To: Design
Subject: Kick-off, tethered underwater inspection ROV

Integrators who equip dams, harbours and offshore sites want a small inspection ROV that they can fit out for one customer at a time. We plan 50 a year.

**Work**
- Depth 350 m, in fresh or sea water, sealed to IP68. It must float up slowly if power fails.
- It holds position against 1 m/s from ahead and 0.5 m/s from the side, with 10 m of tether across the stream.
- The pilot's camera looks from straight up to straight down, in dark water.
- It picks up 3.5 kg and carries it level. The jaws open at least 70 mm at the tips.

**Handling**
- It passes a 700 x 550 mm hatch and stands under 400 mm high, with everything fitted.
- Two people carry it: 30 kg at most in air.
- It may be lifted by a hook on top or by its tether, 460 N each. A snagged tether may pull 1,500 N.
- The electronics come out without taking the frame apart.

**What it must mate with**
- Surface unit: 400 V DC, 5 A at most. The ROV is rated at 1,700 W.
- Tether: 400 m long, 9 mm thick, aramid-reinforced, least bend radius 30 mm. It has two 1.5 mm² power cores, an earth core and a twisted pair, and ends in a 20 mm plug.
- The integrator's imaging sonar, looking ahead: 108 x 60 mm, 86 mm long plus its connector, 0.9 kg, 12 V, 20 W, Ethernet. Two M5 threads, 44 mm apart, are in its underside.

**Means**
We have a general machine shop with sheet metal, welding, routing, printing and electronics assembly. Regular suppliers do castings of all kinds, forgings, extrusions, plastic and rubber mouldings, gears, springs, composites and coatings.

The designer's answer:

**What the water and the load ask**

At 350 m the sea presses with 3.5 MPa. The other loads come from the stream and the jaws. A front of about 0.48 x 0.305 m with a drag factor of 1 takes 73 N at 1 m/s. Ten metres of 9 mm tether across the stream add 0.5 x 1000 x 1.2 x 0.09 = 54 N, so I need about 127 N ahead. The 3.5 kg load weighs 34 N and hangs 306 mm ahead of the middle. That is 10.5 N m of pitch.

**Eight thrusters**

I count 50 N from each thruster. Two pointing straight ahead would give 100 N and fail. Four at 45 degrees give 141 N, which leaves little margin. Four at 30 degrees to the keel give 4 x 50 x cos 30 = 173 N ahead and 100 N sideways, so I take 30 degrees.

Two vertical thrusters amidships could lift the load but not level it. With buoyancy an estimated 30 mm above the centre of mass, the hull rights itself with at most 230 N x 0.03 m = 6.9 N m. Four vertical thrusters, 250 mm apart fore and aft and 356 mm across, can do both. The fore port one then gives about 34 N.

**A frame that weighs nothing in water**

Deck, bottom and sides are HDPE plates, 10 and 8 mm thick. HDPE is slightly lighter than water; aluminium plates even half as thick would need several more litres of float. The plates are routed, which needs no tooling at 50 a year. Deck and bottom plate sit 1.5 mm deep in grooves in the sides. M5 screws pull them in against steel barrel nuts, so these joints need no thread in the plastic.

The float is rigid syntactic foam of 0.38 g/cm³, rated for 600 m. It lies on top, above the pressure hull, which keeps the vehicle upright. Steel plates of 0.11 kg on four stacks trim it: four plates in fresh water, ten in the sea.

The lifting eye doesn't pull on the foam. A steel post passes through the float to a 70 mm plate under the deck. At 460 N the deck, taken as a beam 464 mm long with 363 mm of net width, sees about 9 MPa; HDPE yields near 25.

**Thrusters that run flooded**

A sealed shaft at 3,500 rpm would wear its seal. I use a bought epoxy-sealed stator with an outer magnet rotor, and let water in. The shaft runs in plastic bushes. Rated torque is 0.5 N m, so each motor delivers 0.5 x 367 = 183 W. At the 0.8 N m peak the 2 mm drive pin carries 134 N at each side of the shaft, or 43 MPa. A thrust of 50 N on a bush flange is about 0.8 MPa. No gearbox is needed.

The nozzle surrounds an 80 mm propeller and also guards it. At 400 a year it earns an injection mould, in PA6-GF30. The propellers are investment cast in 316, four of each hand so that their torques cancel. Clamps and motor housings are machined 6061.

**One dry hull**

A square box 117 mm inside and 300 mm long with 10 mm walls would see 0.5 x 3.5 x 117² / 10² = 240 MPa. A round tube of 127 mm with a 5 mm wall sees 44 MPa, and 49 MPa where its ends are bored to 118. The caps are 15 mm thick and see about 67 MPa, doubled beside the central port. Each has two radial O-rings. All these are 6061-T6, hard anodised, which yields near 240 MPa. Even an endless tube would buckle only at 2.2 x 69,000 x (5 / 122)³ = 10 MPa.

Every connector is in the rear cap: fourteen in a ring of 48 mm radius, with the tether's in the middle. Neighbouring 15 mm plugs stand 6 mm apart, and 30 mm stays free inside the ring for fingers. The electronics sit on a bent aluminium tray screwed to that cap. Its side flanges pass their heat to the tube through soft pads.

**A camera that tilts as a whole**

A fixed camera behind a dome in the hull's end would have the sonar across the lower part of its view and couldn't see up past the deck. So a separate camera with a flat 10 mm acrylic window swings through ±90 degrees in a notch in deck and float, with a 1,500 lm lamp at each side. The sea pushes the 8 mm tilt shaft inward with 175 N. On a PTFE washer that costs about 175 x 0.1 x 0.006 = 0.1 N m, against the servo's 0.3 N m rated and 1 N m stall. Friction of the seal and stiffness of the leads come on top.

**Jaws that hold with the motor off**

A 0.25 N m gear motor turns a nut on an M6 rod. At 25% screw efficiency the rod pulls 0.25 x 2π / 0.001 x 0.25 = 390 N. The thread locks itself. The 8 mm stroke turns each jaw 40 degrees and opens the tips to 80 mm in about 5 s. In the pads' vee, 26 mm from the pivots, each nearly shut jaw presses with about 93 N, so 3.5 kg needs friction of 0.18. At the tips it is about 42 N, and 0.41.

**Tether and power**

The tether's aramid is potted in a steel grip, which a nut holds on a steel plate under the deck. The 20 mm plug passes plate and nut but not the grip's 9.4 mm bore, so the grip must go on before the plug, or from the other end. The earth core is screwed to the rear cap. The grip's bell mouth bends the tether at 31.5 mm radius. In a 1,500 N snag each of four M6 screws bears on the deck with about 6 MPa.

The loop has 9.3 ohm, so about 359 V arrive at 4.4 A, and an 8:1 converter makes about 44 V and 35 A of it, after its own losses. Eight motors at 5 A would need 40 A. The controller holds them to 32 A, so not all eight run at full power together.

Most leads press into combs under the deck; the sonar's runs below the hull, through its saddles. Those to camera and lamps hang in loops for the tilt. Since plastic separates the metal pieces, each thruster and gripper clamp, the hull, the camera's cradle and its tilt drive carry their own zinc.

**Building and opening it**

Thrusters, hull, camera and gripper are built and tested on the bench. The hull is clamped to the bottom plate. Camera, gripper and horizontal thrusters go on the deck, and vertical thrusters on the sides. The sides close the frame, leads are plugged in, and the float and its lifting eye go on last. For service, the tether end comes off, the plugs are pulled and two hoops are slackened from below. The shut hull then slides out astern.

**Check against the brief**

- Depth and IP68: the hull is sized for 3.5 MPa, and the bought connectors, sonar and depth sensor are rated for 500 m or more. The housings of camera, lamps, tilt drive and gripper still need their sums before release. To be pressure-tested.
- Size: met, 633 x 486 x 341 mm over jaws, screw heads and eye, against 700 x 550 x 400.
- Mass: met on the estimate of 21 kg against 30; to be weighed. The 460 N lifting load is twice the weight of 23.4 kg.
- Floating up: about 0.3 kg of lift estimated with empty jaws; to be trimmed in a pool. With the full load it would sink, since the jaws stay locked without power. So a capacitor bank on the controller board opens them when power fails and the depth sensor reads more than 2 m, but not on deck, where the load could fall on someone's foot. Motor and controller take about 12 V x (0.7 + 0.1) A x 5.3 s = 51 J. The bank's 2 F hold 0.5 x 2 x 12² = 144 J, and 9.6 V are left afterwards. It charges in 160 s, and until then the controller doesn't let the jaws close. This has to be tested with the full load, and a load that catches on the jaws must still be pulled up by the tether. Under water the load drops, so divers must stay clear below.
- Stream: 173 N against 127 N ahead and 100 N against about 33 N sideways, to be tested. The fore pair runs in reverse when going ahead and will give less. While the jaws work, the controller idles the fore port thruster only when it would push astern. If it always stood idle then, only the aft pair could push straight ahead, and its 87 N would hold about 0.8 m/s. Pushing ahead, it blows away from the jaws, and the fore pair need add only 127 - 87 = 40 N. Whether its suction disturbs the load has to be tested, and so has a stream from port: there it stays idle, and the starboard pair, in reverse, has at most 2 x 50 x sin 30° = 50 N for the 33 N.
- Payload: to be tested. The vertical thrusters push up in reverse, and slippery objects belong in the vee.
- Jaw opening: met, 80 mm against 70.
- Camera: straight up is met. Straight down is missed on a level vehicle: the mechanism gets there, but from about 85 degrees the sonar covers the middle of the picture. The controller could pitch the bow down 30 degrees with the vertical thrusters; the camera then looks straight down at 60 degrees of tilt and the lamps shine past the sonar. That takes 6.9 x sin 30° = 3.5 N m, or 3.5 / (4 x 0.125) = 7 N at each of the four, and no load stays level meanwhile. Pitched, the vehicle shows the stream a larger front, and a pool test must show how much it still holds, and how far the lamps reach in dark water. I have to ask the buyer whether pitching will do; if not, the camera must move forward or the sonar aft.
- Lifting and snag: to be pull-tested, above all at the deck's stern, where the tether pulls. The 9 MPa are for the eye only; the stern's bending under both tether loads must be worked out before release.
- Tether bend: met on the bell mouth, 31.5 mm against 30. Where the tether turns up behind its plug, 31.5 mm is drawn but not yet shown. At the 3.3 diameters of the other leads it would turn there at 29.7 mm and miss by 0.3 mm. The 260 - 227 = 33 mm from the plug's end to the grip's axis leave 3 mm to spare over the least radius, which must still be measured with the real plug. If that is too long, the grip must move aft.
- Sonar: met. It stands on an acetal seat at the bow of the bottom plate, held by its two M5 threads, and one lead brings 12 V and Ethernet.
- Power: met. Thrusters at 32 A and about 1.7 A for the rest stay within the converter's 35 A. At those 35 A the tether carries 35 / 8 = 4.4 A of the 5 A allowed, and 359 V x 4.4 A = 1,580 W reach the vehicle, within its 1,700 W rating.
- Electronics out with the frame whole: met, the hull passes 5.5 mm under the lifting post.
- Volume: met with one moulded piece, cast propellers and general machining.

Two more points stay open until the buyer answers. The fore nozzles stand 14 mm ahead of the frame, so the bow mustn't be driven against a structure. The jaws lie in the wash of the fore port thruster, which mustn't push astern while they work. If the buyer can't work so, the nozzles must move back and the gripper out of the wash.

design.py (build123d, millimetres) builds the pieces and their assembly, and ends with product, the parts list, where each made piece names the folder of its shop programs. Its other words: bodies: what moves as one, the first standing still; joins: how the copies of a body hold; joints: a tree, each at 0 in the pose drawn; stops: copies that meet at the end of a range; loops: pins that close a linkage; couples: gears, screws, belts and cables; cables: drawn only; order: each copy with the way it comes from, and how far; show: about six seconds of the product at work; yearly: how many are made in a year; spec: the ratings, loads, sizes and flows of such a product; drives: what moves each axis; tools: tool points with their payload; balances: it walks, flies, swims or balances. Part 1 of 4:

FILE: design.py
"""Tethered open-frame inspection ROV for 350 m. The bow points to -y, port is +x."""

import math
from functools import cache

from build123d import *


UP, DOWN = (Align.CENTER, Align.CENTER, Align.MIN), (Align.CENTER, Align.CENTER, Align.MAX)
SIDES = (-1, 1)
QUARTERS = [(sx, sy) for sy in SIDES for sx in SIDES]
CLEAR = {2: 2.4, 2.5: 2.9, 3: 3.4, 4: 4.5, 5: 5.5, 6: 6.6, 8: 9}  # clearance holes, ISO 273 medium
SINK = 2.24  # countersink over thread diameter, ISO 10642
PITCH = {2: 0.4, 2.5: 0.45, 3: 0.5, 4: 0.7, 5: 0.8, 6: 1, 8: 1.25, 10: 1.5}
FINE = 1  # pitch of the M8 ports and of the large threads
BLEND = 3.5  # inside corners of milled pieces

# ---------------------------------------------------------------- frame
LENGTH, WIDTH, HEIGHT = 520, 480, 305
SIDE_T, SIDE_ROUND = 8, 2
INSIDE = WIDTH / 2 - SIDE_T  # inner face of a side plate
PLATE_T = 10  # deck and bottom plate
DECK_Z, BOTTOM_Z = 182, 5  # their undersides
DECK_TOP, BOTTOM_TOP = DECK_Z + PLATE_T, BOTTOM_Z + PLATE_T
DADO_DEEP, DADO_WIDE, DADO_R, DADO_LAND = 1.5, 10.5, 3.2, 80  # grooves that carry deck and bottom plate, stopped behind the lift thrusters
SPAN = INSIDE + DADO_DEEP
DECK_SCREWS, BOTTOM_SCREWS = (-245, -190, -65, 65, 190, 245), (-208, -35, 35, 208)
BARREL_D, BARREL_HOLE, BARREL_IN, EDGE_HOLE_DEEP = 10, 9.9, 15, 26  # barrel nuts, pressed in flush with their slots toward the edge
PAIR = 20  # pitch of the screw pairs in thruster feet and float anchors
SIDE_HALF = [(222, 0, 25), (LENGTH / 2, 28, 25), (LENGTH / 2, 258, 20), (187, HEIGHT, 25)]
SIDE_WINDOWS = [
    [(180, 224, 8), (244, 224, 8), (244, 250, 8), (194, 284, 8), (180, 284, 8)],
    [(96, 252, 12), (168, 252, 12), (168, 286, 12), (96, 286, 12)],
    [(28, 224, 10), (82, 224, 10), (82, 286, 10), (28, 286, 10)],
    [(58, 22, 10), (208, 22, 25), (238, 46, 25), (238, 174, 15), (12, 174, 8)],
    [(6, 22, 5), (39, 22, 5), (6, 140, 3.5)],  # slit in the A-strut
]
BOTTOM_HALF, BOTTOM_BAR, BOTTOM_WING, BOTTOM_SPINE = 224, 30, 62, 104
BOTTOM_BAY_R, BOW_SCALLOP, BOW_SCALLOP_R = 50, 14, 64
WING_HOLE_X, WING_HOLE_D = 196, 36
KEEL_HOLES, KEEL_HOLE_D = (-105, 25, 160), 56  # drains under the hull
FLOOD_WAYS, TILT_WAY = [(45, 135, 44, 44), (112, 218, 44, 44)], (-100, -122, 28, 40)  # x, y, width, length; the tilt lead's way passes its plug
WASHER_SEAT_D, WASHER_SEAT_DEEP = 15.5, 4  # for the screws of the clamps that hang under the deck
FENDER_X, FENDER_Y = 200, 282  # the deck's stern edge takes a bump before the aft nozzles
TETHER_Y, TETHER_NOTCH_W, TETHER_NOTCH_Y = 260, 31, 238  # the notch takes the grip's flats and keeps it from turning
TETHER_PLATE, TETHER_PLATE_T, TETHER_PLATE_Y, TETHER_GRIP_HOLE = (132, 68), 6.35, 245, 24.5  # hole and nut pass the tether's plug
TETHER_PLATE_HOLES = [(sx * 55, sy * 23) for sx, sy in QUARTERS]
# The grip stands on that plate and holds the tether's splayed aramid in a cone of epoxy. Pulled to any side, the tether lies on its bell mouth
# and bends at 31.5 radius, 3.5 diameters
GRIP_THREAD, GRIP_THREAD_Z, GRIP_TAIL, GRIP_END = (24, 1.5), (-15, -4), 22, -30  # M24 x 1.5
GRIP_NECK, GRIP_FLATS, GRIP_FLAT_H, GRIP_H = 34, 30, 11, 28
GRIP_BORE, POTTING_D, FLARE_R, FLARE_D, FLARE_T = 9.4, 17, 27, 68, 5
GRIP_OUTSIDE = [(GRIP_TAIL, GRIP_END, -0.5), (GRIP_TAIL, GRIP_THREAD_Z[0] - 1), (GRIP_THREAD[0], GRIP_THREAD_Z[0]), (GRIP_THREAD[0], 0), (GRIP_NECK, 0, -0.5),
                (GRIP_NECK, GRIP_H - FLARE_T, 11), (FLARE_D, GRIP_H - FLARE_T, -0.5), (FLARE_D, GRIP_H, 2)]
GRIP_CONE = [(POTTING_D, GRIP_END), (GRIP_BORE, 0)]
GRIP_INSIDE = [*GRIP_CONE, (GRIP_BORE, GRIP_H, FLARE_R)]

# ---------------------------------------------------------------- float
FLOAT_GRADE = "rigid syntactic, 0.38 g/cm3, rated for 600 m"
FLOAT_X, FLOAT_Y, FLOAT_H = 229, 256, 111
EAVE, RIDGE_X, RIDGE_Y = 62, 198, 178
FLOAT_ROUND, RIM_ROUND = 12, 5
WELL_Y, WELL_D = 125, 100
NOTCH_W, NOTCH_Y = 134, -205  # camera notch, and the centre of its round end
SCOOP_W, SCOOP_X = 36, 195  # finger notches at the handles
STERN_NOTCH_W, STERN_NOTCH_Y = 74, 250  # round the tether's bell mouth
ANCHOR_Y, ANCHOR_W, ANCHOR_H, ANCHOR_R, ANCHOR_GAP = (-214, 0, 214), 16, 22, 6.5, 0.15  # bonded blocks behind the screw pairs
ANCHOR_L = SCOOP_W - 2 * ANCHOR_GAP
RELIEF_DEEP, RELIEF_BOSS = 68, 44  # flooded relief that leaves 0.3 kg of lift in fresh water
RELIEF_HALF = [(110, -86, 12), (110, -57, 15), (158, -57, 20), (158, 57, 20), (110, 57, 15), (110, 196, 20)]
LOBE_DEEP = 56  # reliefs in the aft lobes
LOBE_RELIEFS = [(s * 122, 216, 156, 52) for s in SIDES]
TILT_RELIEF_DEEP = 38  # room for the tilt drive and its lead, open to the middle relief so that it holds no air
TILT_RELIEF = [(-50, -246, 7), (-50, -170, 7), (-95, -170, 7), (-95, -48, 7), (-117, -48, 7), (-117, -162, 7), (-134, -170, 7), (-134, -246, 7)]
VENT_D, VENT_Z = 6, RELIEF_DEEP - 2  # lets the air out at the middle relief's ceiling
POST_D, POST_HOLE, POST_THREAD = 12.7, 13, 22  # lifting post
POST_L = 130  # from the float's top to a little below its plate
POST_OUTSIDE = [(POST_D, 0, -0.8), (POST_D, POST_L, -0.8)]
LIFT_PLATE_D, LIFT_PLATE_T, LIFT_PLATE_SCREWS = 70, 4.76, [(s * 28, 0) for s in SIDES]  # the screws keep the post from turning

# ---------------------------------------------------------------- thruster: z along the shaft from the middle of the clamp, +x toward the foot
FOOT_REACH = 54
LIFT_X, LIFT_Z, LIFT_CLAMPS = INSIDE - FOOT_REACH, 214, (0, -31)  # a lift thruster has two clamps
DRIVE_X, DRIVE_Y, DRIVE_Z, TOE = 181, 198, DECK_Z - FOOT_REACH, 30
POD_D, POD_THREAD = 42, 38  # M38 x 1
BASE_REAR, CAN_REAR, BASE_FACE, STATOR_SEAT, TUBE_END = -50, -44, -36, -31, -1  # inside of the pod
CAN_WALL, CAN_FRONT = 14, 20
RELIEF_W = 2  # thread reliefs
SHAFT_D, JOURNAL, BUSH_SEAT = 6, 5.97, 8
STATOR_BORE, STATOR_D, STACK, RING_D, RING_BORE = 12, 28, 24, 35, 32.4
LEAD_R, LEAD_HOLE, SLEEVE_D, FLOOD_HOLE, TAIL_SCREW_R = 12.5, 6.5, 8, 4, 13
BASE_OUTSIDE = [(POD_D, BASE_REAR, -0.5), (POD_D, CAN_REAR, -0.3), (POD_THREAD, CAN_REAR), (POD_THREAD, BASE_FACE, -0.8), (16, BASE_FACE),
                (16, STATOR_SEAT, -0.3), (STATOR_BORE - 0.04, STATOR_SEAT), (STATOR_BORE - 0.04, TUBE_END, -0.5)]
BASE_INSIDE = [(BUSH_SEAT, BASE_REAR, -0.4), (BUSH_SEAT, TUBE_END, -0.4)]
BASE_RELIEF = (POD_THREAD - 1.6, CAN_REAR, RELIEF_W)
BASE_THREAD_DEEP = 9
CLAMP_T, CLAMP_WALL, CLAMP_SLIT, CLAMP_LEAD_IN = 16, 4, 1.5, 0.4
PYLON_W, FOOT_W, FOOT_T, EAR_BACK, EAR_FRONT, EAR_OUT, EAR_SCREW = 8, 32, 11, 8, 9, 16, 10
EAR_BESIDE, EAR_BELOW = 90, 180  # degrees from the foot: on the thrusters, on the gripper
PYLON_ANODE_X = 33.5  # each clamp carries an anode; its bore, the seat that it grips and all threads are masked, and so conduct
CAN_BORE, CAN_COLLAR, CAN_PILOT, CAN_THREAD_L = 37, 44, 16, 9
CAN_OUTSIDE = [(POD_D, CAN_REAR, -0.3), (POD_D, CLAMP_T / 2), (CAN_COLLAR, CLAMP_T / 2, -0.3), (CAN_COLLAR, CAN_FRONT, -0.8), (CAN_PILOT, CAN_FRONT), (CAN_PILOT, CAN_FRONT + 2, -0.4)]
CAN_INSIDE = [(CAN_BORE, CAN_REAR, -0.9), (CAN_BORE, CAN_WALL), (8, CAN_WALL), (8, CAN_FRONT + 2)]
CAN_RELIEF = (POD_THREAD + 0.4, CAN_REAR + CAN_THREAD_L, RELIEF_W)
DRAIN_D, DRAIN_Z = 4, (-32.5, 11.5)  # a drain and rinse hole behind the rotor and one before it; a can is clamped with them away from the foot, on a drive downward
TAIL_END, TAIL_SEAT = -62, -57
TAIL_OUTSIDE = [(38, TAIL_END, 2.5), (38, BASE_REAR, -0.3)]
TAIL_INSIDE = [(6, TAIL_END), (6, TAIL_END + 2), (14, TAIL_END + 2), (14, BASE_REAR)]
END_PLAY = 0.1
HUB_REAR, HUB_FRONT, RING_FRONT, HUB_HOLE_R, HUB_HOLE = END_PLAY, 13, 5, 11, 5
HUB_OUTSIDE = [(12, HUB_REAR, -0.3), (12, 1), (RING_BORE - 0.04, 1, -0.4), (RING_BORE - 0.04, RING_FRONT), (RING_D, RING_FRONT), (RING_D, 7, -0.4), (12, 7, 1), (12, HUB_FRONT, -0.4)]
HUB_INSIDE = [(SHAFT_D, HUB_REAR, -0.3), (SHAFT_D, HUB_FRONT, -0.3)]
COLLAR_Z, COLLAR_L = BASE_REAR - 1 - END_PLAY, 8
PROP_D, PROP_PITCH, BLADES, PROP_HUB_D, PROP_REAR, PROP_FRONT = 80, 72, 3, 20, 34, 56
BLADE_SPREAD, BLADE_ROOT_T, BLADE_TIP_T, BLADE_ROOT_R = 42, 4.6, 2.2, 0.8  # degrees to each side; thicknesses along the shaft
PIN_D, DRIVE_PIN_L, PIN_Z, PIN_SLOT = 2, 14, 36, 2.4  # drive pin
HUB_PIN_L, HUB_PIN_Z = 12, 10  # grooved pin through hub and shaft
SHAFT_REAR, SHAFT_STEP, SHAFT_TIP = -59, 54, 64
SHAFT_OUTSIDE = [(JOURNAL, SHAFT_REAR, -0.6), (JOURNAL, SHAFT_STEP), (5, SHAFT_STEP), (5, SHAFT_TIP, -0.6)]
SHAFT_RELIEF = (3.8, SHAFT_STEP, 1.6)
SPINNER_TIP, SPINNER_THREAD, SPANNER_Z, SPANNER_HOLE, SPANNER_DEEP = 75, 9.5, 59.5, 2.5, 3
SPINNER_OUTSIDE = [(PROP_HUB_D, PROP_FRONT, -0.3), (PROP_HUB_D, 66, 14), (7, SPINNER_TIP, 5)]
NOZZLE_D, NOZZLE_BORE, MOUTH = 96, 82, 62
ARMS, ARM_T, ARM_L, ARM_ROOT_R, NOZZLE_SCREW_R, NOZZLE_SEAT = 4, 5, 11, 1, 14.5, 25  # the arms bear a bump of 650 N on a fore nozzle's rim
ARM_FROM, ARM_TO = 12, 44.5  # radii, inside the fairing and inside the duct's wall
THROAT, NOZZLE_WALL, BELL_R, DRAFT = 27, 4.2, 12, 0.6  # the mould parts at the throat, through the arms
FAIRING_CORE = (7.5, 28, 8)  # width, degrees, depth

# ---------------------------------------------------------------- pressure hull
# Service: with the tether off, the plugs pulled and the hoops slack, the shut hull slides out astern. On the bench, with the vent plug and three screws out,
# two screwdrivers in the flange's slots lever the rear cap off, and it draws the tray with it.
# Mouths, lead-ins, seal lands, grooves and countersinks are hard anodised. Behind the seals, in the dry, a coil contact spring on each cap's nose
# presses on a bare band of the tube: it carries the earth to tube and front cap, and the anode's current back.
HULL_D, HULL_BORE, HULL_L, HULL_Y, HULL_Z = 127, 117, 300, 25, 104  # bored right through
SEAL_BORE, SEAL_DEEP, MOUTH_BORE, MOUTH_DEEP = 118, 23, 119.4, 7
HULL_FRONT, HULL_REAR = HULL_Y - HULL_L / 2, HULL_Y + HULL_L / 2
HULL_OUTSIDE = [(HULL_D, 0, -0.5), (HULL_D, HULL_L, -0.5)]
HULL_END = [(MOUTH_BORE, 0, -0.5), (MOUTH_BORE, MOUTH_DEEP), (SEAL_BORE, MOUTH_DEEP + 2), (SEAL_BORE, SEAL_DEEP), (HULL_BORE, SEAL_DEEP + 1.5)]  # 118 H8, 20 degree lead-ins
HULL_INSIDE = HULL_END + [(d, HULL_L - z, *c) for d, z, *c in reversed(HULL_END)]
CAP_FLANGE, CAP_FLOOR, CAP_SPIGOT, CAP_RECESS = 6, -9, -28, 107
CAP_FIT, CAP_NOSE = SEAL_BORE - 0.16, HULL_BORE - 0.4  # the two coats take up half of the fit's play
CAP_OUTSIDE = [(CAP_NOSE, CAP_SPIGOT, -0.5), (CAP_NOSE, -SEAL_DEEP), (CAP_FIT, 1 - SEAL_DEEP), (CAP_FIT, 0), (HULL_D, 0, -0.3), (HULL_D, CAP_FLANGE, -1.5)]
CAP_INSIDE = [(CAP_RECESS, CAP_SPIGOT, -0.5), (CAP_RECESS, CAP_FLOOR, 0.5), (0, CAP_FLOOR)]
CAP_GROOVES = [(113.2, z, 4.15) for z in (-20, -14.2)]  # for 3 mm O-rings
BOND_GROOVE, BOND_COIL, BOND_WIRE = (113.6, -26.5, 2.15), 2, 0.25  # the spring passes the seal land without touching, and the bore behind it presses it in by 0.3
# The ports are tapped. Fourteen stand in one ring with the tether's in its middle: 30 of free room inside the ring lets thumb and finger pinch every sleeve
PORT_RING, PORT_COUNT = 48, 14
PORT_STEP = 360 / PORT_COUNT
PORT_SIDE = [(round(PORT_RING * math.sin(a), 2), round(PORT_RING * math.cos(a), 2)) for a in (math.radians((k + 0.5) * PORT_STEP) for k in range(PORT_COUNT // 2))]  # from the top down
(TILT_PORT, CAMERA_PORT), LAMP_PORTS, *MOTOR_PAIRS, (SONAR_PORT, GRIPPER_PORT) = [[(s * x, up) for s in SIDES] for x, up in PORT_SIDE]
MOTOR_PORTS = [port for pair in MOTOR_PAIRS for port in pair]
TETHER_PORT, DEPTH_PORT = (0, 0), (0, PORT_RING / 2)  # the sensor's head lies lower than the sleeves
SIGNAL_PORTS = [CAMERA_PORT, *LAMP_PORTS, TILT_PORT, GRIPPER_PORT, SONAR_PORT]
M10_PORTS = [*MOTOR_PORTS, *SIGNAL_PORTS, DEPTH_PORT]
CAP_SCREWS = [90 + k * PORT_STEP for k in (-5, 0, 5)]  # degrees: between the ports, and so uneven that a cap fits one way only
CAP_SCREW_Z, CAP_THREAD, HULL_SINK = 5, 7, 7  # sunk, to pass the hoops
PRY_X, PRY_W = 59.5, 2.5  # two slots under each flange
EARTH_AT = (-29, -22)  # the earth screw inside the rear cap
VENT_AT, ANODE_AT, ANODE_THREAD = (0, 36), (0, -32), 8
SADDLE_Y, SADDLE_T, LINER_T, LINER_SQUEEZE, LINER_ARC = (-55, 105), 12, 1.5, 0.2, 170
SADDLE_R = HULL_D / 2 + LINER_T - LINER_SQUEEZE
HOOP_R, HOOP_GAP, HOOP_EAR, HOOP_END, HOOP_SCREW_X, SADDLE_SCREW_X = 73, 2, 10, 88, 81, 41
DRIVER_HOLE = 12  # the hoop screws are driven from below, through the bottom plate
SADDLE_FOOT = BOTTOM_TOP - HULL_Z
SADDLE_HALF = [(50, SADDLE_FOOT, 2), (50, -56, 20), (74, -14, BLEND), (HOOP_END, -14, 2), (HOOP_END, -HOOP_GAP, 1)]
SADDLE_WAY, SADDLE_WAY_X, SADDLE_WAY_Y, SADDLE_WAY_EDGE, SADDLE_THREAD = 18, 24, -75, 1, 12  # the ways pass the sonar's plug, and their chamfers spare its lead
SADDLE_WAYS = [(s * SADDLE_WAY_X, SADDLE_WAY_Y) for s in SIDES]
# Trim: 0.11 kg plates stack fore and aft on each side, and the screws take five a stack. Fresh water takes one on each, as drawn;
# sea water takes three on each fore stack and two on each aft stack
BALLAST, BALLAST_T, BALLAST_PITCH = (45, 100), 3.04, 70
BALLAST_AT = [(s * 76, y) for y in (-115, 166) for s in SIDES]

# ---------------------------------------------------------------- electronics, about the hull's axis
TRAY_T, TRAY_BEND, TRAY_Z, TRAY_LIP, TRAY_W, TRAY_NECK = 3.04, 3.2, -10, 10.5, 112, 64
TRAY_TOP, TRAY_REAR, TRAY_FRONT = TRAY_Z + TRAY_T, HULL_REAR + CAP_FLOOR, -92
FLANGE_TOP, FLANGE_Y, TRAY_R = 6, (-82, 142), 3  # side flanges, which pass the tray's heat through pads to the tube
SIDE_PAD, SIDE_PAD_Z = (9, 220, 3), 1.3
TRAY_SCREWS, TRAY_THREAD = [(s * 21, 4) for s in SIDES], 8
TRAY_NOTCH_W, TRAY_NOTCH_Y = 22, 134  # for the tether's socket and its cores
TRAY_SLOT, TRAY_SLOT_R, SLOT_Y = (35, 14), 4, 73
TRAY_SLOT_AT = [(s * 28.5, SLOT_Y) for s in SIDES]
TRAY_RING_D, TRAY_RING_BORE, TRAY_RING_T, TRAY_RING_BAR = 116, 100, 4, 11
ESC_Y, ESC, ESC_PITCH, PAD_T, PAD_SQUEEZE = 100, (19, 36, 7), 21.5, 1, 0.15
ESC_X = [k * ESC_PITCH for k in (-1.5, -0.5, 0.5, 1.5)]
BAR, BAR_SCREW_X, BAR_Y = (100, 10), 46, (94, 106)
BOARD_T, STANDOFF, STACK_STANDOFF = 1.6, 8, 12
BOARD_Z = TRAY_TOP + STANDOFF
POWER_BOARD, POWER_Y, POWER_HOLES = (96, 88), 21, [(sx * 43, sy * 39) for sx, sy in QUARTERS]
COMPUTER, COMPUTER_Y, COMPUTER_HOLES = (65, 56), -57, [(sx * 29, sy * 24.5) for sx, sy in QUARTERS]  # 58 x 49 HAT pattern
CONTROL_BOARD, CONTROL_Z = (86, 56), BOARD_Z + BOARD_T + STACK_STANDOFF
CAPACITOR_AT, CAPACITOR_L = (-26, -62), 30  # on the controller board: five 10 mm cells in a sleeve, three under two
CAPACITOR_HALF = [(18.66, 0, 5), (7.89, 18.66, 5)]
CONVERTER, CONVERTER_Y, CONVERTER_HOLES = (36, 111, 9.4), 8, [(-14, -30), (14, 30)]
RESISTOR_AT, RESISTOR_HOLES = (-35, POWER_Y), [(s * 10.7, s * 19.85) for s in SIDES]  # the braking resistor under the tray, whose lower face has its x to starboard
MODEM, MODEM_Y, MODEM_STANDOFF, MODEM_HOLES = (52, 36), -68, 5, [(sx * 21, sy * 14) for sx, sy in QUARTERS]
FEED_SOCKETS = [(x, 36) for x in (-34, -25, -16, -7, 7, 16, 25, 34)]  # XT30, on the power board
BUS_SOCKET, BRAKE_SOCKET, RAIL_SOCKET, AUX_SOCKET, LAMP_SOCKETS = (-36, 8), (0, 30.5), (-8, -39), (-30, -39), [(14, -39), (28, -39)]
CONTROL_EDGE = 22  # the controller's side-entry sockets
CONTROL_SOCKETS = {"tilt": -38, "rails": RAIL_SOCKET[0], "depth": 9, "gripper": 38}
SIGNAL_HEADER, SIGNAL_PITCH, LINK_SOCKET, LEAK_SOCKETS = (0, 8), 2, (37, -12), [(-8, -23), (8, -23)]

# ---------------------------------------------------------------- camera, lamps and tilt: z forward, y up
TILT_Y, TILT_Z, TILT_RANGE = -218, 210, 90
CAMERA_D, CAMERA_L, CAMERA_UP, CAMERA_NOSE = 60, 62, 15, 32
CAMERA_BORE, CAMERA_CAP_T, CAMERA_SPIGOT, WINDOW_SEAT, RING_SEAT = 36, 7, 15, 48, 54
WINDOW_D, WINDOW_T, APERTURE, CAMERA_PCD, CAMERA_THREAD = 46, 10, 34, 52, 7
CAMERA_OUTSIDE = [(CAMERA_D, CAMERA_CAP_T, -0.5), (CAMERA_D, RING_SEAT, -0.5)]
CAMERA_SEAM = (CAMERA_D - 1, 38.5, 1.3)
CAMERA_INSIDE = [(CAMERA_BORE, CAMERA_CAP_T, -1), (CAMERA_BORE, WINDOW_SEAT, -0.3), (WINDOW_D + 0.3, WINDOW_SEAT), (WINDOW_D + 0.3, RING_SEAT, -0.3)]
FACE_GROOVE_W, FACE_GROOVE_DEEP, WINDOW_RING = 2, 1.15, 39  # for 1.5 mm O-rings
CAMERA_CAP_OUTSIDE = [(CAMERA_D, 0, 2), (CAMERA_D, CAMERA_CAP_T, -0.5), (CAMERA_BORE - 0.05, CAMERA_CAP_T), (CAMERA_BORE - 0.05, CAMERA_SPIGOT, -0.6)]
CAMERA_CAP_GROOVE = (33.6, 10, 2)
WINDOW_OUTSIDE = [(WINDOW_D, WINDOW_SEAT, -0.4), (WINDOW_D, WINDOW_SEAT + WINDOW_T, -0.4)]
CAMERA_RING_OUTSIDE = [(CAMERA_D, RING_SEAT, -0.5), (CAMERA_D, CAMERA_L, -1)]
CAMERA_RING_INSIDE = [(WINDOW_D + 0.3, RING_SEAT, -0.3), (WINDOW_D + 0.3, WINDOW_SEAT + WINDOW_T), (APERTURE, WINDOW_SEAT + WINDOW_T), (APERTURE, CAMERA_L, -2)]
MODULE_HOLES, MODULE_STANDOFF, MODULE_THREAD = [(sx * 9.5, sy * 9.5) for sx, sy in QUARTERS], 5, 4
CAMERA_SCREWS, CAMERA_FOOT_THREAD = (-5.5, 5.5), 7.2
LAMP_X, LAMP_DOWN, LAMP_D, LAMP_SHANK, LAMP_THREAD = 41, 29, 28, 23.9, 25  # M25 x 1
LAMP_REAR, LAMP_FLANGE, LAMP_FACE, LAMP_FLOOR, LAMP_NOSE, LAMP_BORE, LAMP_RING, LAMP_PORT = -26, 2, 8, -3, 13.5, 15, 17, 10
LAMP_PORT_AT, LAMP_WIRE_AT, LAMP_WIRE_D = (0, 3.5), (0, 5.5), 3  # the cores come up beside the emitter, which lies on solid metal
LAMP_WINDOW_D, LAMP_WINDOW_T, LAMP_WINDOW_SEAT = 23, 4, 23.2
LAMP_OUTSIDE = [(LAMP_SHANK, LAMP_REAR, -1), (LAMP_SHANK, 0), (LAMP_D, 0, -0.3), (LAMP_D, LAMP_FLANGE, -0.3), (LAMP_THREAD, LAMP_FLANGE), (LAMP_THREAD, LAMP_FACE, -0.7)]
LAMP_INSIDE = [(0, LAMP_FLOOR), (LAMP_BORE, LAMP_FLOOR), (LAMP_BORE, LAMP_FACE)]
LAMP_RELIEF = (LAMP_THREAD - 1.5, LAMP_FLANGE, 1.6)
LAMP_WINDOW_OUTSIDE = [(LAMP_WINDOW_D, LAMP_FACE, -0.3), (LAMP_WINDOW_D, LAMP_FACE + LAMP_WINDOW_T, -0.3)]
BEZEL_REAR, BEZEL_THREAD_L = LAMP_FLANGE + 0.1, 6
BEZEL_OUTSIDE = [(LAMP_D, BEZEL_REAR, -0.3), (LAMP_D, LAMP_NOSE, -1)]
BEZEL_SEAT = BEZEL_REAR + BEZEL_THREAD_L + RELIEF_W  # from here on the bezel centres the window over its seal
BEZEL_INSIDE = [(LAMP_THREAD - FINE, BEZEL_REAR, -0.7), (LAMP_THREAD - FINE, BEZEL_SEAT), (LAMP_WINDOW_SEAT, BEZEL_SEAT + 0.4), (LAMP_WINDOW_SEAT, LAMP_FACE + LAMP_WINDOW_T),
                (18, LAMP_FACE + LAMP_WINDOW_T), (18, LAMP_NOSE, -0.6)]
BEZEL_RELIEF = (LAMP_THREAD + 0.3, BEZEL_REAR + BEZEL_THREAD_L, RELIEF_W)
CRADLE_X, CRADLE_T, CRADLE_TOP, CRADLE_WEB, CRADLE_BOTTOM = 55.8, 22, 10, -23, -47
CRADLE_HALF = [(26, CRADLE_WEB, 6), (26, CRADLE_BOTTOM, 11), (CRADLE_X, CRADLE_BOTTOM, 11), (CRADLE_X, CRADLE_TOP, 3)]
TRUNNION_D, TRUNNION_DEEP, TILT_PIN_L, TILT_SCREW_X, LAMP_HOLE = 8, 18, 26, 47, 24
CRADLE_ANODE, LID_ANODE_THREAD = (44, -9.5), 5
TILT_POST_X, TILT_POST_T, TILT_POST_W, TILT_POST_SCREWS, TILT_POST_THREAD = 57.5, 9, 22, (-6.5, 6.5), 7.5
BUSH_HOUSING, GLAND_DEEP, ROD_BORE, ROD_D = 10, 8.1, 8.1, 7.97  # 8 x 10 bush with an O-ring under it
GLAND_LEAD, GLAND_SLOPE = 1, 30  # the lead-in at a gland's mouth, its depth and degrees
GLAND_MOUTH = BUSH_HOUSING + 2 * GLAND_LEAD * math.tan(math.radians(GLAND_SLOPE))
ROD_TIP, ROD_LEAD = 6.5, 2  # 20 degree lead-in on a shaft's end that passes its O-ring
BOX_X, BOX, BOX_L, BOX_MID, BOX_ROOM = -68, (72, 36), 50, 10, (58, 22)  # tilt drive: z along the axis, x aft
BOX_WALL, SERVO_LEDGE, SERVO_ROOM, SERVO_THREAD = 13, 20.5, (37.5, 18), 5.5
SERVO_HOLES = [(BOX_MID + s * 22.5, 0) for s in SIDES]
LID_T, LID_PILOT, LID_THREAD, LID_SCREWS = 7, 2, 7, [(BOX_MID + sx * 31.5, sy * 13.5) for sx, sy in QUARTERS]
LID_RING, BOX_PORT_Z, BOX_FEET, BOX_THREAD = (63, 27), -38, (-16, 36), 8
SPLINE_D, SPLINE_ROOT, SPLINE_TEETH, SPLINE_DEEP, SPLINE_PILOT = 5, 4.5, 25, 3.6, 6  # 25-tooth servo spline
BUSH_FLANGE_T, THRUST_WASHER = 1, (8.4, 16, 1.6)  # at depth the sea presses the shaft's collar on this PTFE washer with 175 N
TILT_SHOULDER, TILT_COLLAR = BUSH_FLANGE_T + THRUST_WASHER[2], -CRADLE_X - BOX_X
TILT_SHAFT_OUTSIDE = [(ROD_TIP, -BOX_WALL), (ROD_D, ROD_LEAD - BOX_WALL), (ROD_D, TILT_SHOULDER), (14, TILT_SHOULDER, -0.3), (14, TILT_COLLAR, -0.3),
                      (ROD_D, TILT_COLLAR), (ROD_D, 28, -0.6)]
TILT_FLAT, TILT_FLAT_W, TILT_FLAT_Z = 3.2, 8, -TILT_SCREW_X - BOX_X

# ---------------------------------------------------------------- gripper: z forward from the barrel's mouth, y up
GRIPPER_X, GRIPPER_Y, GRIPPER_Z, GRIPPER_CLAMPS = 86, -248, 118, (-222, -158)
BARREL_OD, BARREL_BORE, BARREL_REAR, BARREL_FLOOR = 36, 30, -120, -112
BARREL_OUTSIDE = [(BARREL_OD, BARREL_REAR, 3), (BARREL_OD, 0, -0.3)]
BARREL_INSIDE = [(0, BARREL_FLOOR), (BARREL_BORE - 0.5, BARREL_FLOOR), (BARREL_BORE - 0.5, -16), (BARREL_BORE, -15), (BARREL_BORE, -7), (BARREL_BORE + 0.6, -6), (BARREL_BORE + 0.6, 0, -0.4)]
MOTOR_Z, BEARING_Z, BEARING_W, CUP_THREAD = -43, -29.4, 6, 26  # 6901 bearing; M26 x 1
BEARING_FRONT = BEARING_Z + BEARING_W
NOSE_D, NOSE_L, NOSE_SPIGOT, FORK_FLOOR, FORK_W, NOSE_FLAT = 40, 40, -14, 14, 15.3, 12.35
STROKE, ROD_COLLAR, ROD_COLLAR_REAR, ROD_COLLAR_FRONT = 8, 11, -7, -5
OPEN_STOP = ROD_COLLAR_FRONT + STROKE  # the rod's collar meets the nose here; shut, the pads meet
NOSE_OUTSIDE = [(CUP_THREAD, BEARING_FRONT, -0.8), (CUP_THREAD, NOSE_SPIGOT), (BARREL_BORE - 0.05, NOSE_SPIGOT, -0.6), (BARREL_BORE - 0.05, 0), (NOSE_D, 0, -1.5), (NOSE_D, NOSE_L, -3)]
NOSE_INSIDE = [(21, BEARING_FRONT), (21, BEARING_FRONT + 2), (17, BEARING_FRONT + 2), (17, -7.2), (ROD_COLLAR + 0.5, -7.2), (ROD_COLLAR + 0.5, OPEN_STOP),
               (ROD_BORE, OPEN_STOP), (ROD_BORE, FORK_FLOOR - GLAND_DEEP), (BUSH_HOUSING, FORK_FLOOR - GLAND_DEEP), (BUSH_HOUSING, FORK_FLOOR - GLAND_LEAD),
               (2 * GLAND_MOUTH - BUSH_HOUSING, FORK_FLOOR + GLAND_LEAD), (2 * GLAND_MOUTH - BUSH_HOUSING, NOSE_L)]  # the lead-in runs on past the fork's floor
NOSE_RELIEF, NOSE_GROOVE = (CUP_THREAD - 1.6, NOSE_SPIGOT - RELIEF_W, RELIEF_W), (26.8, -11.5, 2.65)
NOSE_SCREWS, NOSE_SCREW_Z, NOSE_THREAD = 3, -3.8, 6
CUP_MOUTH, CUP_FLOOR, MOTOR_PCD, GRUB_Z = -15, MOTOR_Z + 3, 17, -34.5
CUP_OUTSIDE = [(29.2, MOTOR_Z, -0.8), (29.2, CUP_MOUTH, -0.3)]
CUP_INSIDE = [(12.1, MOTOR_Z), (12.1, CUP_FLOOR), (22, CUP_FLOOR), (22, BEARING_Z), (24, BEARING_Z), (24, BEARING_FRONT), (CUP_THREAD - 1, BEARING_FRONT), (CUP_THREAD - 1, CUP_MOUTH, -0.7)]
CUP_RELIEF = (CUP_THREAD + 0.3, BEARING_FRONT, RELIEF_W)
NUT_REAR, NUT_FRONT, NUT_THREAD = -38, -8, 18
NUT_GROOVE = (11.5, BEARING_Z - 1.1, 1.1)  # DIN 471 12 x 1
NUT_OUTSIDE = [(11.96, NUT_REAR, -0.5), (11.96, BEARING_Z), (12.01, BEARING_Z), (12.01, BEARING_FRONT), (15, BEARING_FRONT), (15, NUT_FRONT, -0.5)]
NUT_INSIDE = [(4, NUT_REAR, -0.3), (4, NUT_FRONT)]
KEEPER_AT = (6, 16.1)  # x, z of a pin over the flange of the rod's bush
PIVOT_X, PIVOT_Z, PIVOT_D, JAW_T, JAW_TAIL_T, JAW_HUB = 11, 32, 5, 15, 3.3, 6.5
CROSS_PIN_D, CROSS_PIN_L, CROSS_PIN_Z = 3, 20, PIVOT_Z - STROKE / 2
# The plain cross pin slides through slippers and rod, and a set screw in the rod's end locks it. With the jaws half open a key reaches that screw,
# and a wire through the lower cheek pushes the pin out
CROSS_PIN_HOLE, CROSS_PIN_SINK, ROD_END, ROD_THREAD, PUSH_HOLE = 3.02, 3.8, CROSS_PIN_Z + 5, 5, 2
GUIDE_W, GUIDE_L = 3.2, STROKE + 1  # the pin's guide keeps the rod from turning; the pin never reaches its ends
ROD_OUTSIDE = [(6, -24, -0.7), (6, ROD_COLLAR_REAR), (ROD_COLLAR, ROD_COLLAR_REAR, -0.3), (ROD_COLLAR, ROD_COLLAR_FRONT, -0.3), (ROD_D, ROD_COLLAR_FRONT),
               (ROD_D, ROD_END - ROD_LEAD), (ROD_TIP, ROD_END)]
ROD_RELIEF = (4.5, ROD_COLLAR_REAR - RELIEF_W, RELIEF_W)
TAIL_ANGLE = math.degrees(math.atan2(STROKE / 2, PIVOT_X))  # the jaws turn through twice this
PIN_REACH = math.hypot(PIVOT_X, STROKE / 2)  # from a pivot to the cross pin, shut or open
SLIPPER, SLIPPER_R, SLIPPER_BORE = 6, 0.6, 3.1  # square blocks on the cross pin, which bear flat in the jaws' slots
TAIL_L, TAIL_W, TAIL_SLOT, TAIL_SLOT_FROM, TAIL_SLOT_R = 14.9, 16, SLIPPER + 0.1, 7, 1.6
JAW_L, JAW_PAD_T, JAW_PAD_BEND = 58, 3, 4  # the bends' inner radius
JAW_PAD_TIP = (0.05 - PIVOT_X + JAW_PAD_T / 2, JAW_L)
JAW_PAD_RUNS = [(-90, 11), (-60, 22), (-105, 14)]  # the strip's middle line from the tip back, in degrees and lengths: a flat, then a vee
JAW_BACK = [(-JAW_HUB, 2.5, 6), (-JAW_HUB, -JAW_HUB, 6), (JAW_HUB, -JAW_HUB, 6), (JAW_HUB, 8, 10), (12, 26, 30), (2.5, 48, 30), (-5.5, JAW_L, 2)]

# ---------------------------------------------------------------- sonar: z forward from its band, y up
SONAR_Y, SONAR_Z, SONAR, SONAR_R, SONAR_BACK, SONAR_BAND, SONAR_NOSE = -213, 56, (106, 58), 20, 53, 6, 33
RECEIVER, RECEIVER_Y, SONAR_PLUG = (102, 19), -4, (-34, -17)
SEAT, SEAT_Y, SEAT_SCREWS = (64, 36), -186, (-22, 22)
SEAT_H = SONAR_Z - SONAR[1] / 2 - BOTTOM_TOP

# ---------------------------------------------------------------- cable ways
TETHER_D, THICK_D, THIN_D, CABLE_BEND, TETHER_BEND = 9, 6, 4, 3.3, 3.5  # bends in diameters
LANES, LANE_Z, LANE_DIP = [40 + 9 * k for k in range(7)], DECK_Z - 6, 12  # behind the aft combs the leads dip under the tether's plate
LANE_D, LANE_PLAY, LANE_PINCH = [THIN_D] * 2 + [THICK_D] * 4 + [THIN_D], 0.4, 0.8  # a lead is pressed in from below, through a mouth narrower than itself
COMB, COMB_X, COMB_Y, COMB_PITCH = (86, 12, 12), LANES[3], (-76, 172), 74
CAMERA_LOOP_Z, LAMP_LOOP_Z = 108, 120  # how low the slack for the tilt hangs
TETHER_RISE = [(TETHER_Y, 272), (560, 346)]  # y, z; the first half metre of 400

# ---------------------------------------------------------------- bought parts
CAP_HEADS = {2: (3.8, 1.5), 2.5: (4.5, 2), 3: (5.5, 2.5), 4: (7, 3), 5: (8.5, 4)}  # ISO 4762: head, key
BUTTON_HEADS = {2.5: (4.7, 1.4, 1.5), 3: (5.7, 1.65, 2), 4: (7.6, 2.2, 2.5), 5: (9.5, 2.75, 3), 6: (10.5, 3.3, 4), 8: (14, 4.4, 5)}  # ISO 7380: head, height, key
WASHER_M6, NUT_M6 = (6.4, 12, 1.6), (10, 5.2, 7)  # ISO 7089; ISO 10511: flats, hexagon, height
LARGE_WASHERS = {5: (5.3, 15, 1), 6: (6.4, 18, 1.6), 8: (8.4, 24, 2)}  # ISO 7093
STANDOFF_FLATS, STUD = {2: 4, 2.5: 5, 3: 5.5}, {2: 3, 2.5: 6, 3: 6}
EYE_COLLAR, EYE_OUTER, EYE_INNER, EYE_THREAD = 20, 36, 20, 13  # DIN 580 M8
THRUSTER_BUSH, SHAFT_BUSH, BUSH_PLAY = (6, 8, 8, 12), (8, 10, 7.5, 15), 0.04  # bore, seat, length, flange
COLLAR_D = 12  # DIN 705 A 6
TEETH, POLES, AIR_GAP, COIL_OUT, COIL_FROM, RING_REAR = 9, 12, 0.5, 4, 8.6, -33
HEAD_HEX, HEAD_L = 6, 20  # penetrators
M10_GLAND, M14_GLAND, M8_GLAND = (10, 1.5, 22, 16), (14, 1.5, 22, 20), (8, FINE, 7, 14)  # thread, pitch, length, flats
GRIP_NUT_FLATS, GRIP_NUT_T, GLAND_PLAY = 30, 6, 0.4
SOCKET_L, PLUG_FROM, PLUGS = 16, 7, {10: (12, 15, 36), 14: (16, 20, 46)}  # by the socket's thread: the coupling thread, the plug's diameter, and where it ends
ANODE, SMALL_ANODE, DESICCANT, DESICCANT_AT, PROBE, PROBE_DOWN = (30, 10), (12, 6), (36, 10), (0, -10), (10, 3.6, 3), 55.8
RESISTOR_BODY, RESISTOR_LUG, RESISTOR_L, RESISTOR_AXIS = (14.2, 49, 14.8), (6.6, 9.3, 2.5), 72, 7.4
SERVO, SERVO_TOP, SERVO_EARS, SERVO_EAR_T, SERVO_COLLAR = (35, 15, 31), -15, 50, 2, (10, 1.5)
MODULE, LENS_HOLDER, LENS_D, LENS_FRONT = 24, (13, 10), 14, 46
LED_BOARD, LED_D = 14.6, 7
GEARBOX_D, GEARBOX_L, MOTOR_CAN, MOTOR_BOSS, MOTOR_THREAD = 22, 21.7, (21.9, 32), (12, 2), 4
MOTOR_SHAFT, MOTOR_FLAT, MOTOR_FLAT_L = (4, 12), 1.5, 8
BEARING, BEARING_SPLIT = (12, 24), 15.8  # 6901
CLIP_T, CLIP_LUG, CLIP_BACK, CLIP_GAP = 1, 3.3, 1.8, 3.3  # DIN 471 12 x 1
SHOULDER_HEAD, SHOULDER_THREAD = (9, 4), 8
RING_TERMINAL, TERMINAL_SLEEVE, TOOTHED_WASHER = (4.3, 8, 0.75), (4.3, 7, 17), (4.3, 8, 0.5)  # hole, ring, thickness; diameter, from, to; DIN 6798
EDGING_WALL, EDGING_LIP = 0.8, 1.5
SONAR_THREAD, SONAR_SOCKET = 12, (14, 14)


# ================================================================ sketches and features that many pieces share
def outline(points):
    """A face through points (x, y) or (x, y, corner): a positive corner is a radius, a negative one a chamfer."""
    with BuildSketch() as sketch:
        Polygon(*[p[:2] for p in points], align=None)
        for x, y, corner in (p for p in points if len(p) == 3):
            vertex = sketch.vertices().sort_by_distance((x, y, 0))[0]
            if corner > 0:
                fillet(vertex, corner)
            else:
                chamfer(vertex, -corner)
    return sketch.sketch


def mirrored(points):
    return [(-x, *rest) for x, *rest in reversed(points)]


def lathe(outside, inside=()):
    """The half section of a turned piece, from its (diameter, z, corner) points outside and inside, both from rear to front."""
    rear = [] if inside and inside[0][1] == outside[0][1] else [(0, outside[0][1])]
    front = [] if inside and inside[-1][1] == outside[-1][1] else [(0, outside[-1][1])]
    return Plane.XZ * outline([(d / 2, *rest) for d, *rest in [*rear, *outside, *front, *reversed(inside)]])


def groove(floor, z, width, inside=False):
    """The section of a groove with that floor diameter, from z forward."""
    other = floor / 2 + (-2 if inside else 4)
    return Plane.XZ * outline([(floor / 2, z), (other, z), (other, z + width), (floor / 2, z + width)])


def ring(count, radius, start=0):
    return [(radius * math.cos(a), radius * math.sin(a)) for a in (math.radians(start + 360 * k / count) for k in range(count))]


def entry(at, along):
    """The plane in which a hole starts."""
    return Plane(at, z_dir=-Vector(along))


def radial(count, radius, z, start=0):
    return [((x, y, z), (-x / radius, -y / radius, 0)) for x, y in ring(count, radius, start)]


def blind(d, depth):
    """The section of a drilled hole, with the point of a 118 degree drill."""
    return Plane.XZ * outline([(0, 1), (d / 2, 1), (d / 2, -depth), (0, -depth - 0.3 * d)])


def core_depth(d, depth, pitch=None):
    return round(depth + 2 * (pitch or PITCH[d]), 1)


def drill(d, depth, holes):
    """Blind holes, each given by its start and its direction."""
    for at, along in holes:
        revolve(entry(at, along) * blind(d, depth), Axis(at, along), mode=Mode.SUBTRACT)


def pierce(d, depth, holes):
    """Holes of one diameter to a flat end, or right through a wall."""
    with Locations(*[entry(Vector(at) - Vector(along), along) for at, along in holes]):
        Cylinder(d / 2, depth + 1, align=DOWN, mode=Mode.SUBTRACT)


def tap(d, depth, holes, pitch=None):
    """Blind tapped holes: the thread at its major diameter, the core hole two pitches deeper."""
    drill(d - (pitch or PITCH[d]), core_depth(d, depth, pitch), holes)
    pierce(d, depth, holes)


def downward(points, z):
    return [((x, y, z), (0, 0, -1)) for x, y in points]


def upward(points, z):
    return [((x, y, z), (0, 0, 1)) for x, y in points]


def shifted(points, dy):
    return [(x, y + dy) for x, y in points]


def along(angle, length):
    return length * math.cos(math.radians(angle)), length * math.sin(math.radians(angle))


# ================================================================ frame
THRUSTER_SCREWS = [(sy * WELL_Y + s * PAIR / 2, LIFT_Z + z) for sy in SIDES for z in LIFT_CLAMPS for s in SIDES]
ANCHOR_SCREWS = [(y + s * PAIR / 2, DECK_TOP + ANCHOR_H / 2) for y in ANCHOR_Y for s in SIDES]
FRAME_SCREWS = [(y, DECK_Z + PLATE_T / 2) for y in DECK_SCREWS] + [(y, BOTTOM_Z + PLATE_T / 2) for y in BOTTOM_SCREWS]
DADO_ENDS = [LENGTH / 2 + 8, WELL_Y + DADO_LAND / 2, WELL_Y - DADO_LAND / 2]
DADOS = [(-DADO_ENDS[0], DADO_ENDS[0], BOTTOM_Z), (-DADO_ENDS[0], -DADO_ENDS[1], DECK_Z), (-DADO_ENDS[2], DADO_ENDS[2], DECK_Z), (DADO_ENDS[1], DADO_ENDS[0], DECK_Z)]


def make_side_plate():
    """x fore and aft, y up, the inner face on z = 0."""
    with BuildPart() as plate:
        extrude(outline(SIDE_HALF + mirrored(SIDE_HALF)), SIDE_T)
        for window in SIDE_WINDOWS:
            extrude(outline(window), SIDE_T, mode=Mode.SUBTRACT)
            extrude(outline(mirrored(window)), SIDE_T, mode=Mode.SUBTRACT)
        fillet(plate.edges().group_by(Axis.Z)[-1], SIDE_ROUND)
        with BuildSketch():
            for start, end, z in DADOS:
                with Locations(((start + end) / 2, z + PLATE_T / 2)):
                    RectangleRounded(end - start, DADO_WIDE, DADO_R)
        extrude(amount=DADO_DEEP, mode=Mode.SUBTRACT)
        pierce(CLEAR[5], SIDE_T, downward(FRAME_SCREWS + THRUSTER_SCREWS + ANCHOR_SCREWS, SIDE_T))
    return plate.part


def barrel_nuts(stations):
    return [(s * (SPAN - BARREL_IN), y) for s in SIDES for y in stations]


def edge_holes(stations):
    return [((s * SPAN, y, PLATE_T / 2), (-s, 0, 0)) for s in SIDES for y in stations]


def well_cuts():
    with BuildSketch() as wells:
        with Locations(*[(sx * (LIFT_X + WELL_D / 2), sy * WELL_Y) for sx, sy in QUARTERS]):
            SlotCenterToCenter(WELL_D, WELL_D)
    return wells.sketch


DRIVE_FEET = [(sx * (DRIVE_X + dx), sy * (DRIVE_Y + dy)) for sx, sy in QUARTERS for dx, dy in (along(TOE, s * PAIR / 2) for s in SIDES)]
GRIPPER_FEET = [(GRIPPER_X + s * PAIR / 2, y) for y in GRIPPER_CLAMPS for s in SIDES]
TILT_FEET = [(BOX_X - BOX_WALL / 2, TILT_Y + x) for x in BOX_FEET] + [(TILT_POST_X + TILT_POST_T / 2, TILT_Y + y) for y in TILT_POST_SCREWS]
COMBS = [(s * COMB_X, y) for y in COMB_Y for s in SIDES]
COMB_SCREWS = [(x + s * COMB_PITCH / 2, y) for x, y in COMBS for s in SIDES]
DECK_NOTCH = [(-NOTCH_W / 2, -LENGTH), (NOTCH_W / 2, -LENGTH), (NOTCH_W / 2, TILT_Y - 18, BLEND), (TILT_POST_X, TILT_Y - 18, BLEND),
              (TILT_POST_X, NOTCH_Y + NOTCH_W / 2, 15), (-NOTCH_W / 2, NOTCH_Y + NOTCH_W / 2, 15)]
DECK_HALF = [(SPAN, -FLOAT_Y), (SPAN, FLOAT_Y), (FENDER_X + 15, FLOAT_Y, 10), (FENDER_X, FENDER_Y, 15),
             (TETHER_NOTCH_W / 2, FENDER_Y, BLEND), (TETHER_NOTCH_W / 2, TETHER_NOTCH_Y, BLEND)]
TETHER_SCREWS = shifted(TETHER_PLATE_HOLES, TETHER_PLATE_Y)

def make_deck():
    with BuildPart() as deck:
        extrude(outline(DECK_HALF + mirrored(DECK_HALF)), PLATE_T)
        extrude(well_cuts(), PLATE_T, mode=Mode.SUBTRACT)
        extrude(outline(DECK_NOTCH), PLATE_T, mode=Mode.SUBTRACT)
        with BuildSketch():
            for x, y, w, l in [*FLOOD_WAYS, *mirrored(FLOOD_WAYS), TILT_WAY]:
                with Locations((x, y)):
                    RectangleRounded(w, l, 10)
        extrude(amount=PLATE_T, mode=Mode.SUBTRACT)
        with Locations(*[(x, y, PLATE_T) for x, y in DRIVE_FEET + GRIPPER_FEET]):
            CounterBoreHole(CLEAR[5] / 2, WASHER_SEAT_D / 2, WASHER_SEAT_DEEP)
        pierce(POST_HOLE, PLATE_T, downward([(0, 0)], PLATE_T))
        pierce(CLEAR[6], PLATE_T, downward(TETHER_SCREWS, PLATE_T))
        pierce(CLEAR[4], PLATE_T, downward(TILT_FEET, PLATE_T))
        pierce(4, PLATE_T, downward(COMB_SCREWS + LIFT_PLATE_SCREWS, PLATE_T))
        pierce(BARREL_HOLE, PLATE_T, downward(barrel_nuts(DECK_SCREWS), PLATE_T))
        drill(CLEAR[5], EDGE_HOLE_DEEP, edge_holes(DECK_SCREWS))
    return deck.part


SADDLE_SCREWS = [(s * SADDLE_SCREW_X, y) for y in SADDLE_Y for s in SIDES]
HOOP_SCREWS = [(s * HOOP_SCREW_X, y) for y in SADDLE_Y for s in SIDES]
SONAR_SCREWS = [(x, SEAT_Y) for x in SEAT_SCREWS]
BALLAST_BOLTS = [(x, y + s * BALLAST_PITCH / 2) for x, y in BALLAST_AT for s in SIDES]


def make_bottom_plate():
    inner, outer = BOTTOM_WING, BOTTOM_HALF - BOTTOM_BAR
    with BuildPart() as plate:
        Box(2 * SPAN, 2 * BOTTOM_HALF, PLATE_T, align=UP)
        for sx, sy in QUARTERS:  # open bays under the thrusters
            extrude(outline([(sx * WIDTH, sy * inner), (sx * BOTTOM_SPINE, sy * inner, BOTTOM_BAY_R), (sx * BOTTOM_SPINE, sy * outer, BOTTOM_BAY_R), (sx * WIDTH, sy * outer)]), PLATE_T, mode=Mode.SUBTRACT)
        pierce(2 * BOW_SCALLOP_R, PLATE_T, downward([(0, BOW_SCALLOP - BOTTOM_HALF - BOW_SCALLOP_R)], PLATE_T))
        pierce(WING_HOLE_D, PLATE_T, downward([(s * WING_HOLE_X, 0) for s in SIDES], PLATE_T))
        pierce(KEEL_HOLE_D, PLATE_T, downward([(0, y) for y in KEEL_HOLES], PLATE_T))
        pierce(DRIVER_HOLE, PLATE_T, downward(HOOP_SCREWS, PLATE_T))
        pierce(CLEAR[5], PLATE_T, downward(SADDLE_SCREWS + SONAR_SCREWS, PLATE_T))
        pierce(CLEAR[6], PLATE_T, downward(BALLAST_BOLTS, PLATE_T))
        pierce(BARREL_HOLE, PLATE_T, downward(barrel_nuts(BOTTOM_SCREWS), PLATE_T))
        drill(CLEAR[5], EDGE_HOLE_DEEP, edge_holes(BOTTOM_SCREWS))
    return plate.part


def notches(width, centres):
    """Round-ended, and open toward the nearest edge."""
    with BuildSketch() as sketch:
        for x, y in centres:
            with Locations(Location((x, y, 0), math.degrees(math.atan2(y, x)))):
                SlotCenterPoint((50, 0), (0, 0), width)
    return sketch.sketch


def anchor_outline(gap=0, length=ANCHOR_W):
    """About the middle of its outer face, which looks to +x."""
    back, half = -ANCHOR_W - gap, ANCHOR_L / 2 + gap
    return outline([(back, -half, ANCHOR_R + gap), (back + length, -half), (back + length, half), (back, half, ANCHOR_R + gap)])


ANCHORS = [Location((s * INSIDE, y, 0), 90 - 90 * s) for s in SIDES for y in ANCHOR_Y]
VENTS = [((s * (SCOOP_X - SCOOP_W / 2), 0, VENT_Z), (-s, 0, 0)) for s in SIDES]
VENT_L = SCOOP_X - SCOOP_W / 2 - RELIEF_HALF[2][0] + 2


def gable(half, ridge):
    return outline([(-half, 0), (half, 0), (half, EAVE), (ridge, FLOAT_H), (-ridge, FLOAT_H), (-half, EAVE)])


def lobe_reliefs():
    with BuildSketch() as sketch:
        for x, y, w, l in LOBE_RELIEFS:
            with Locations((x, y)):
                RectangleRounded(w, l, 12)
    return sketch.sketch


def make_float():
    with BuildPart() as block:
        extrude(Plane.YZ * gable(FLOAT_Y, RIDGE_Y), FLOAT_X, both=True)
        extrude(Plane.XZ * gable(FLOAT_X, RIDGE_X), LENGTH, both=True, mode=Mode.INTERSECT)
        fillet([e for e in block.edges() if e.center().Z > 1], FLOAT_ROUND)
        for cuts in (well_cuts(), notches(NOTCH_W, [(0, NOTCH_Y)]), notches(STERN_NOTCH_W, [(0, STERN_NOTCH_Y)]), notches(SCOOP_W, [(s * SCOOP_X, 0) for s in SIDES])):
            extrude(cuts, 2 * FLOAT_H, mode=Mode.SUBTRACT)
            fillet([e for e in block.edges(Select.NEW) if e.center().Z > 1], RIM_ROUND)
        with BuildSketch():
            add(outline(RELIEF_HALF + mirrored(RELIEF_HALF)))
            Circle(RELIEF_BOSS / 2, mode=Mode.SUBTRACT)
        extrude(amount=RELIEF_DEEP, mode=Mode.SUBTRACT)
        extrude(lobe_reliefs(), LOBE_DEEP, mode=Mode.SUBTRACT)
        extrude(outline(TILT_RELIEF), TILT_RELIEF_DEEP, mode=Mode.SUBTRACT)
        for place in ANCHORS:
            if place.position.Y:
                extrude(place * anchor_outline(ANCHOR_GAP, 2 * ANCHOR_W), ANCHOR_H + ANCHOR_GAP, mode=Mode.SUBTRACT)
        pierce(POST_HOLE, FLOAT_H, downward([(0, 0)], FLOAT_H))
        pierce(VENT_D, VENT_L, VENTS)
    return block.part


ANCHOR_HOLES = [((0, s * PAIR / 2, ANCHOR_H / 2), (-1, 0, 0)) for s in SIDES]


def make_float_anchor():
    with BuildPart() as anchor:
        extrude(anchor_outline(), ANCHOR_H)
        pierce(5, ANCHOR_W, ANCHOR_HOLES)
    return anchor.part


def make_lifting_post():
    with BuildPart() as post:
        revolve(lathe(POST_OUTSIDE), Axis.Z)
        tap(8, POST_THREAD, downward([(0, 0)], POST_L))
    return post.part


def make_lifting_plate():
    with BuildPart() as plate:
        Cylinder(LIFT_PLATE_D / 2, LIFT_PLATE_T, align=UP)
        Hole(POST_HOLE / 2)
        pierce(CLEAR[4], LIFT_PLATE_T, upward(LIFT_PLATE_SCREWS, 0))
    return plate.part


def make_tether_plate():
    with BuildPart() as plate:
        with BuildSketch():
            RectangleRounded(*TETHER_PLATE, 8)
            with Locations((0, TETHER_Y - TETHER_PLATE_Y)):
                Circle(TETHER_GRIP_HOLE / 2, mode=Mode.SUBTRACT)
        extrude(amount=TETHER_PLATE_T)
        pierce(6, TETHER_PLATE_T, downward(TETHER_PLATE_HOLES, TETHER_PLATE_T))
    return plate.part


def make_tether_grip():
    with BuildPart() as grip:
        revolve(lathe(GRIP_OUTSIDE, GRIP_INSIDE), Axis.Z)
        with PolarLocations(GRIP_FLATS / 2, 2):
            Box(GRIP_NECK, GRIP_NECK, GRIP_FLAT_H, align=(Align.MIN, Align.CENTER, Align.MIN), mode=Mode.SUBTRACT)
    return grip.part


def make_ballast():
    with BuildPart() as weight:
        with BuildSketch():
            RectangleRounded(*BALLAST, 6)
            with GridLocations(0, BALLAST_PITCH, 1, 2):
                Circle(CLEAR[6] / 2, mode=Mode.SUBTRACT)
        extrude(amount=BALLAST_T)
    return weight.part


def make_sonar_seat():
    with BuildPart() as seat:
        with BuildSketch():
            RectangleRounded(*SEAT, 6)
        extrude(amount=SEAT_H)
        pierce(CLEAR[5], SEAT_H, downward([(x, 0) for x in SEAT_SCREWS], SEAT_H))
    return seat.part


def make_cable_comb():
    """Its back lies on the deck at z = 0, and +x points outboard; its clips open downward."""
    middle, foot = LANE_Z - DECK_Z, -COMB[2]
    with BuildPart() as comb:
        with BuildSketch():
            RectangleRounded(*COMB[:2], 4)
        extrude(amount=-COMB[2])
        with BuildSketch(Plane.XZ):
            for x, d in zip(LANES, LANE_D):
                mouth = [((d + LANE_PLAY) / 2, foot), ((d - LANE_PINCH) / 2, foot + 2), ((d - LANE_PINCH) / 2, middle)]
                with Locations((x - COMB_X, 0)):
                    Polygon(*mouth, *mirrored(mouth), align=None)
                with Locations((x - COMB_X, middle)):
                    Circle((d + LANE_PLAY) / 2)
        extrude(amount=COMB[1], both=True, mode=Mode.SUBTRACT)
        with GridLocations(COMB_PITCH, 0, 2, 1):
            Hole(CLEAR[4] / 2)
    return comb.part


# ================================================================ thruster
TAIL_SCREWS, NOZZLE_SCREWS = ring(2, TAIL_SCREW_R, 90), ring(ARMS, NOZZLE_SCREW_R, 45)
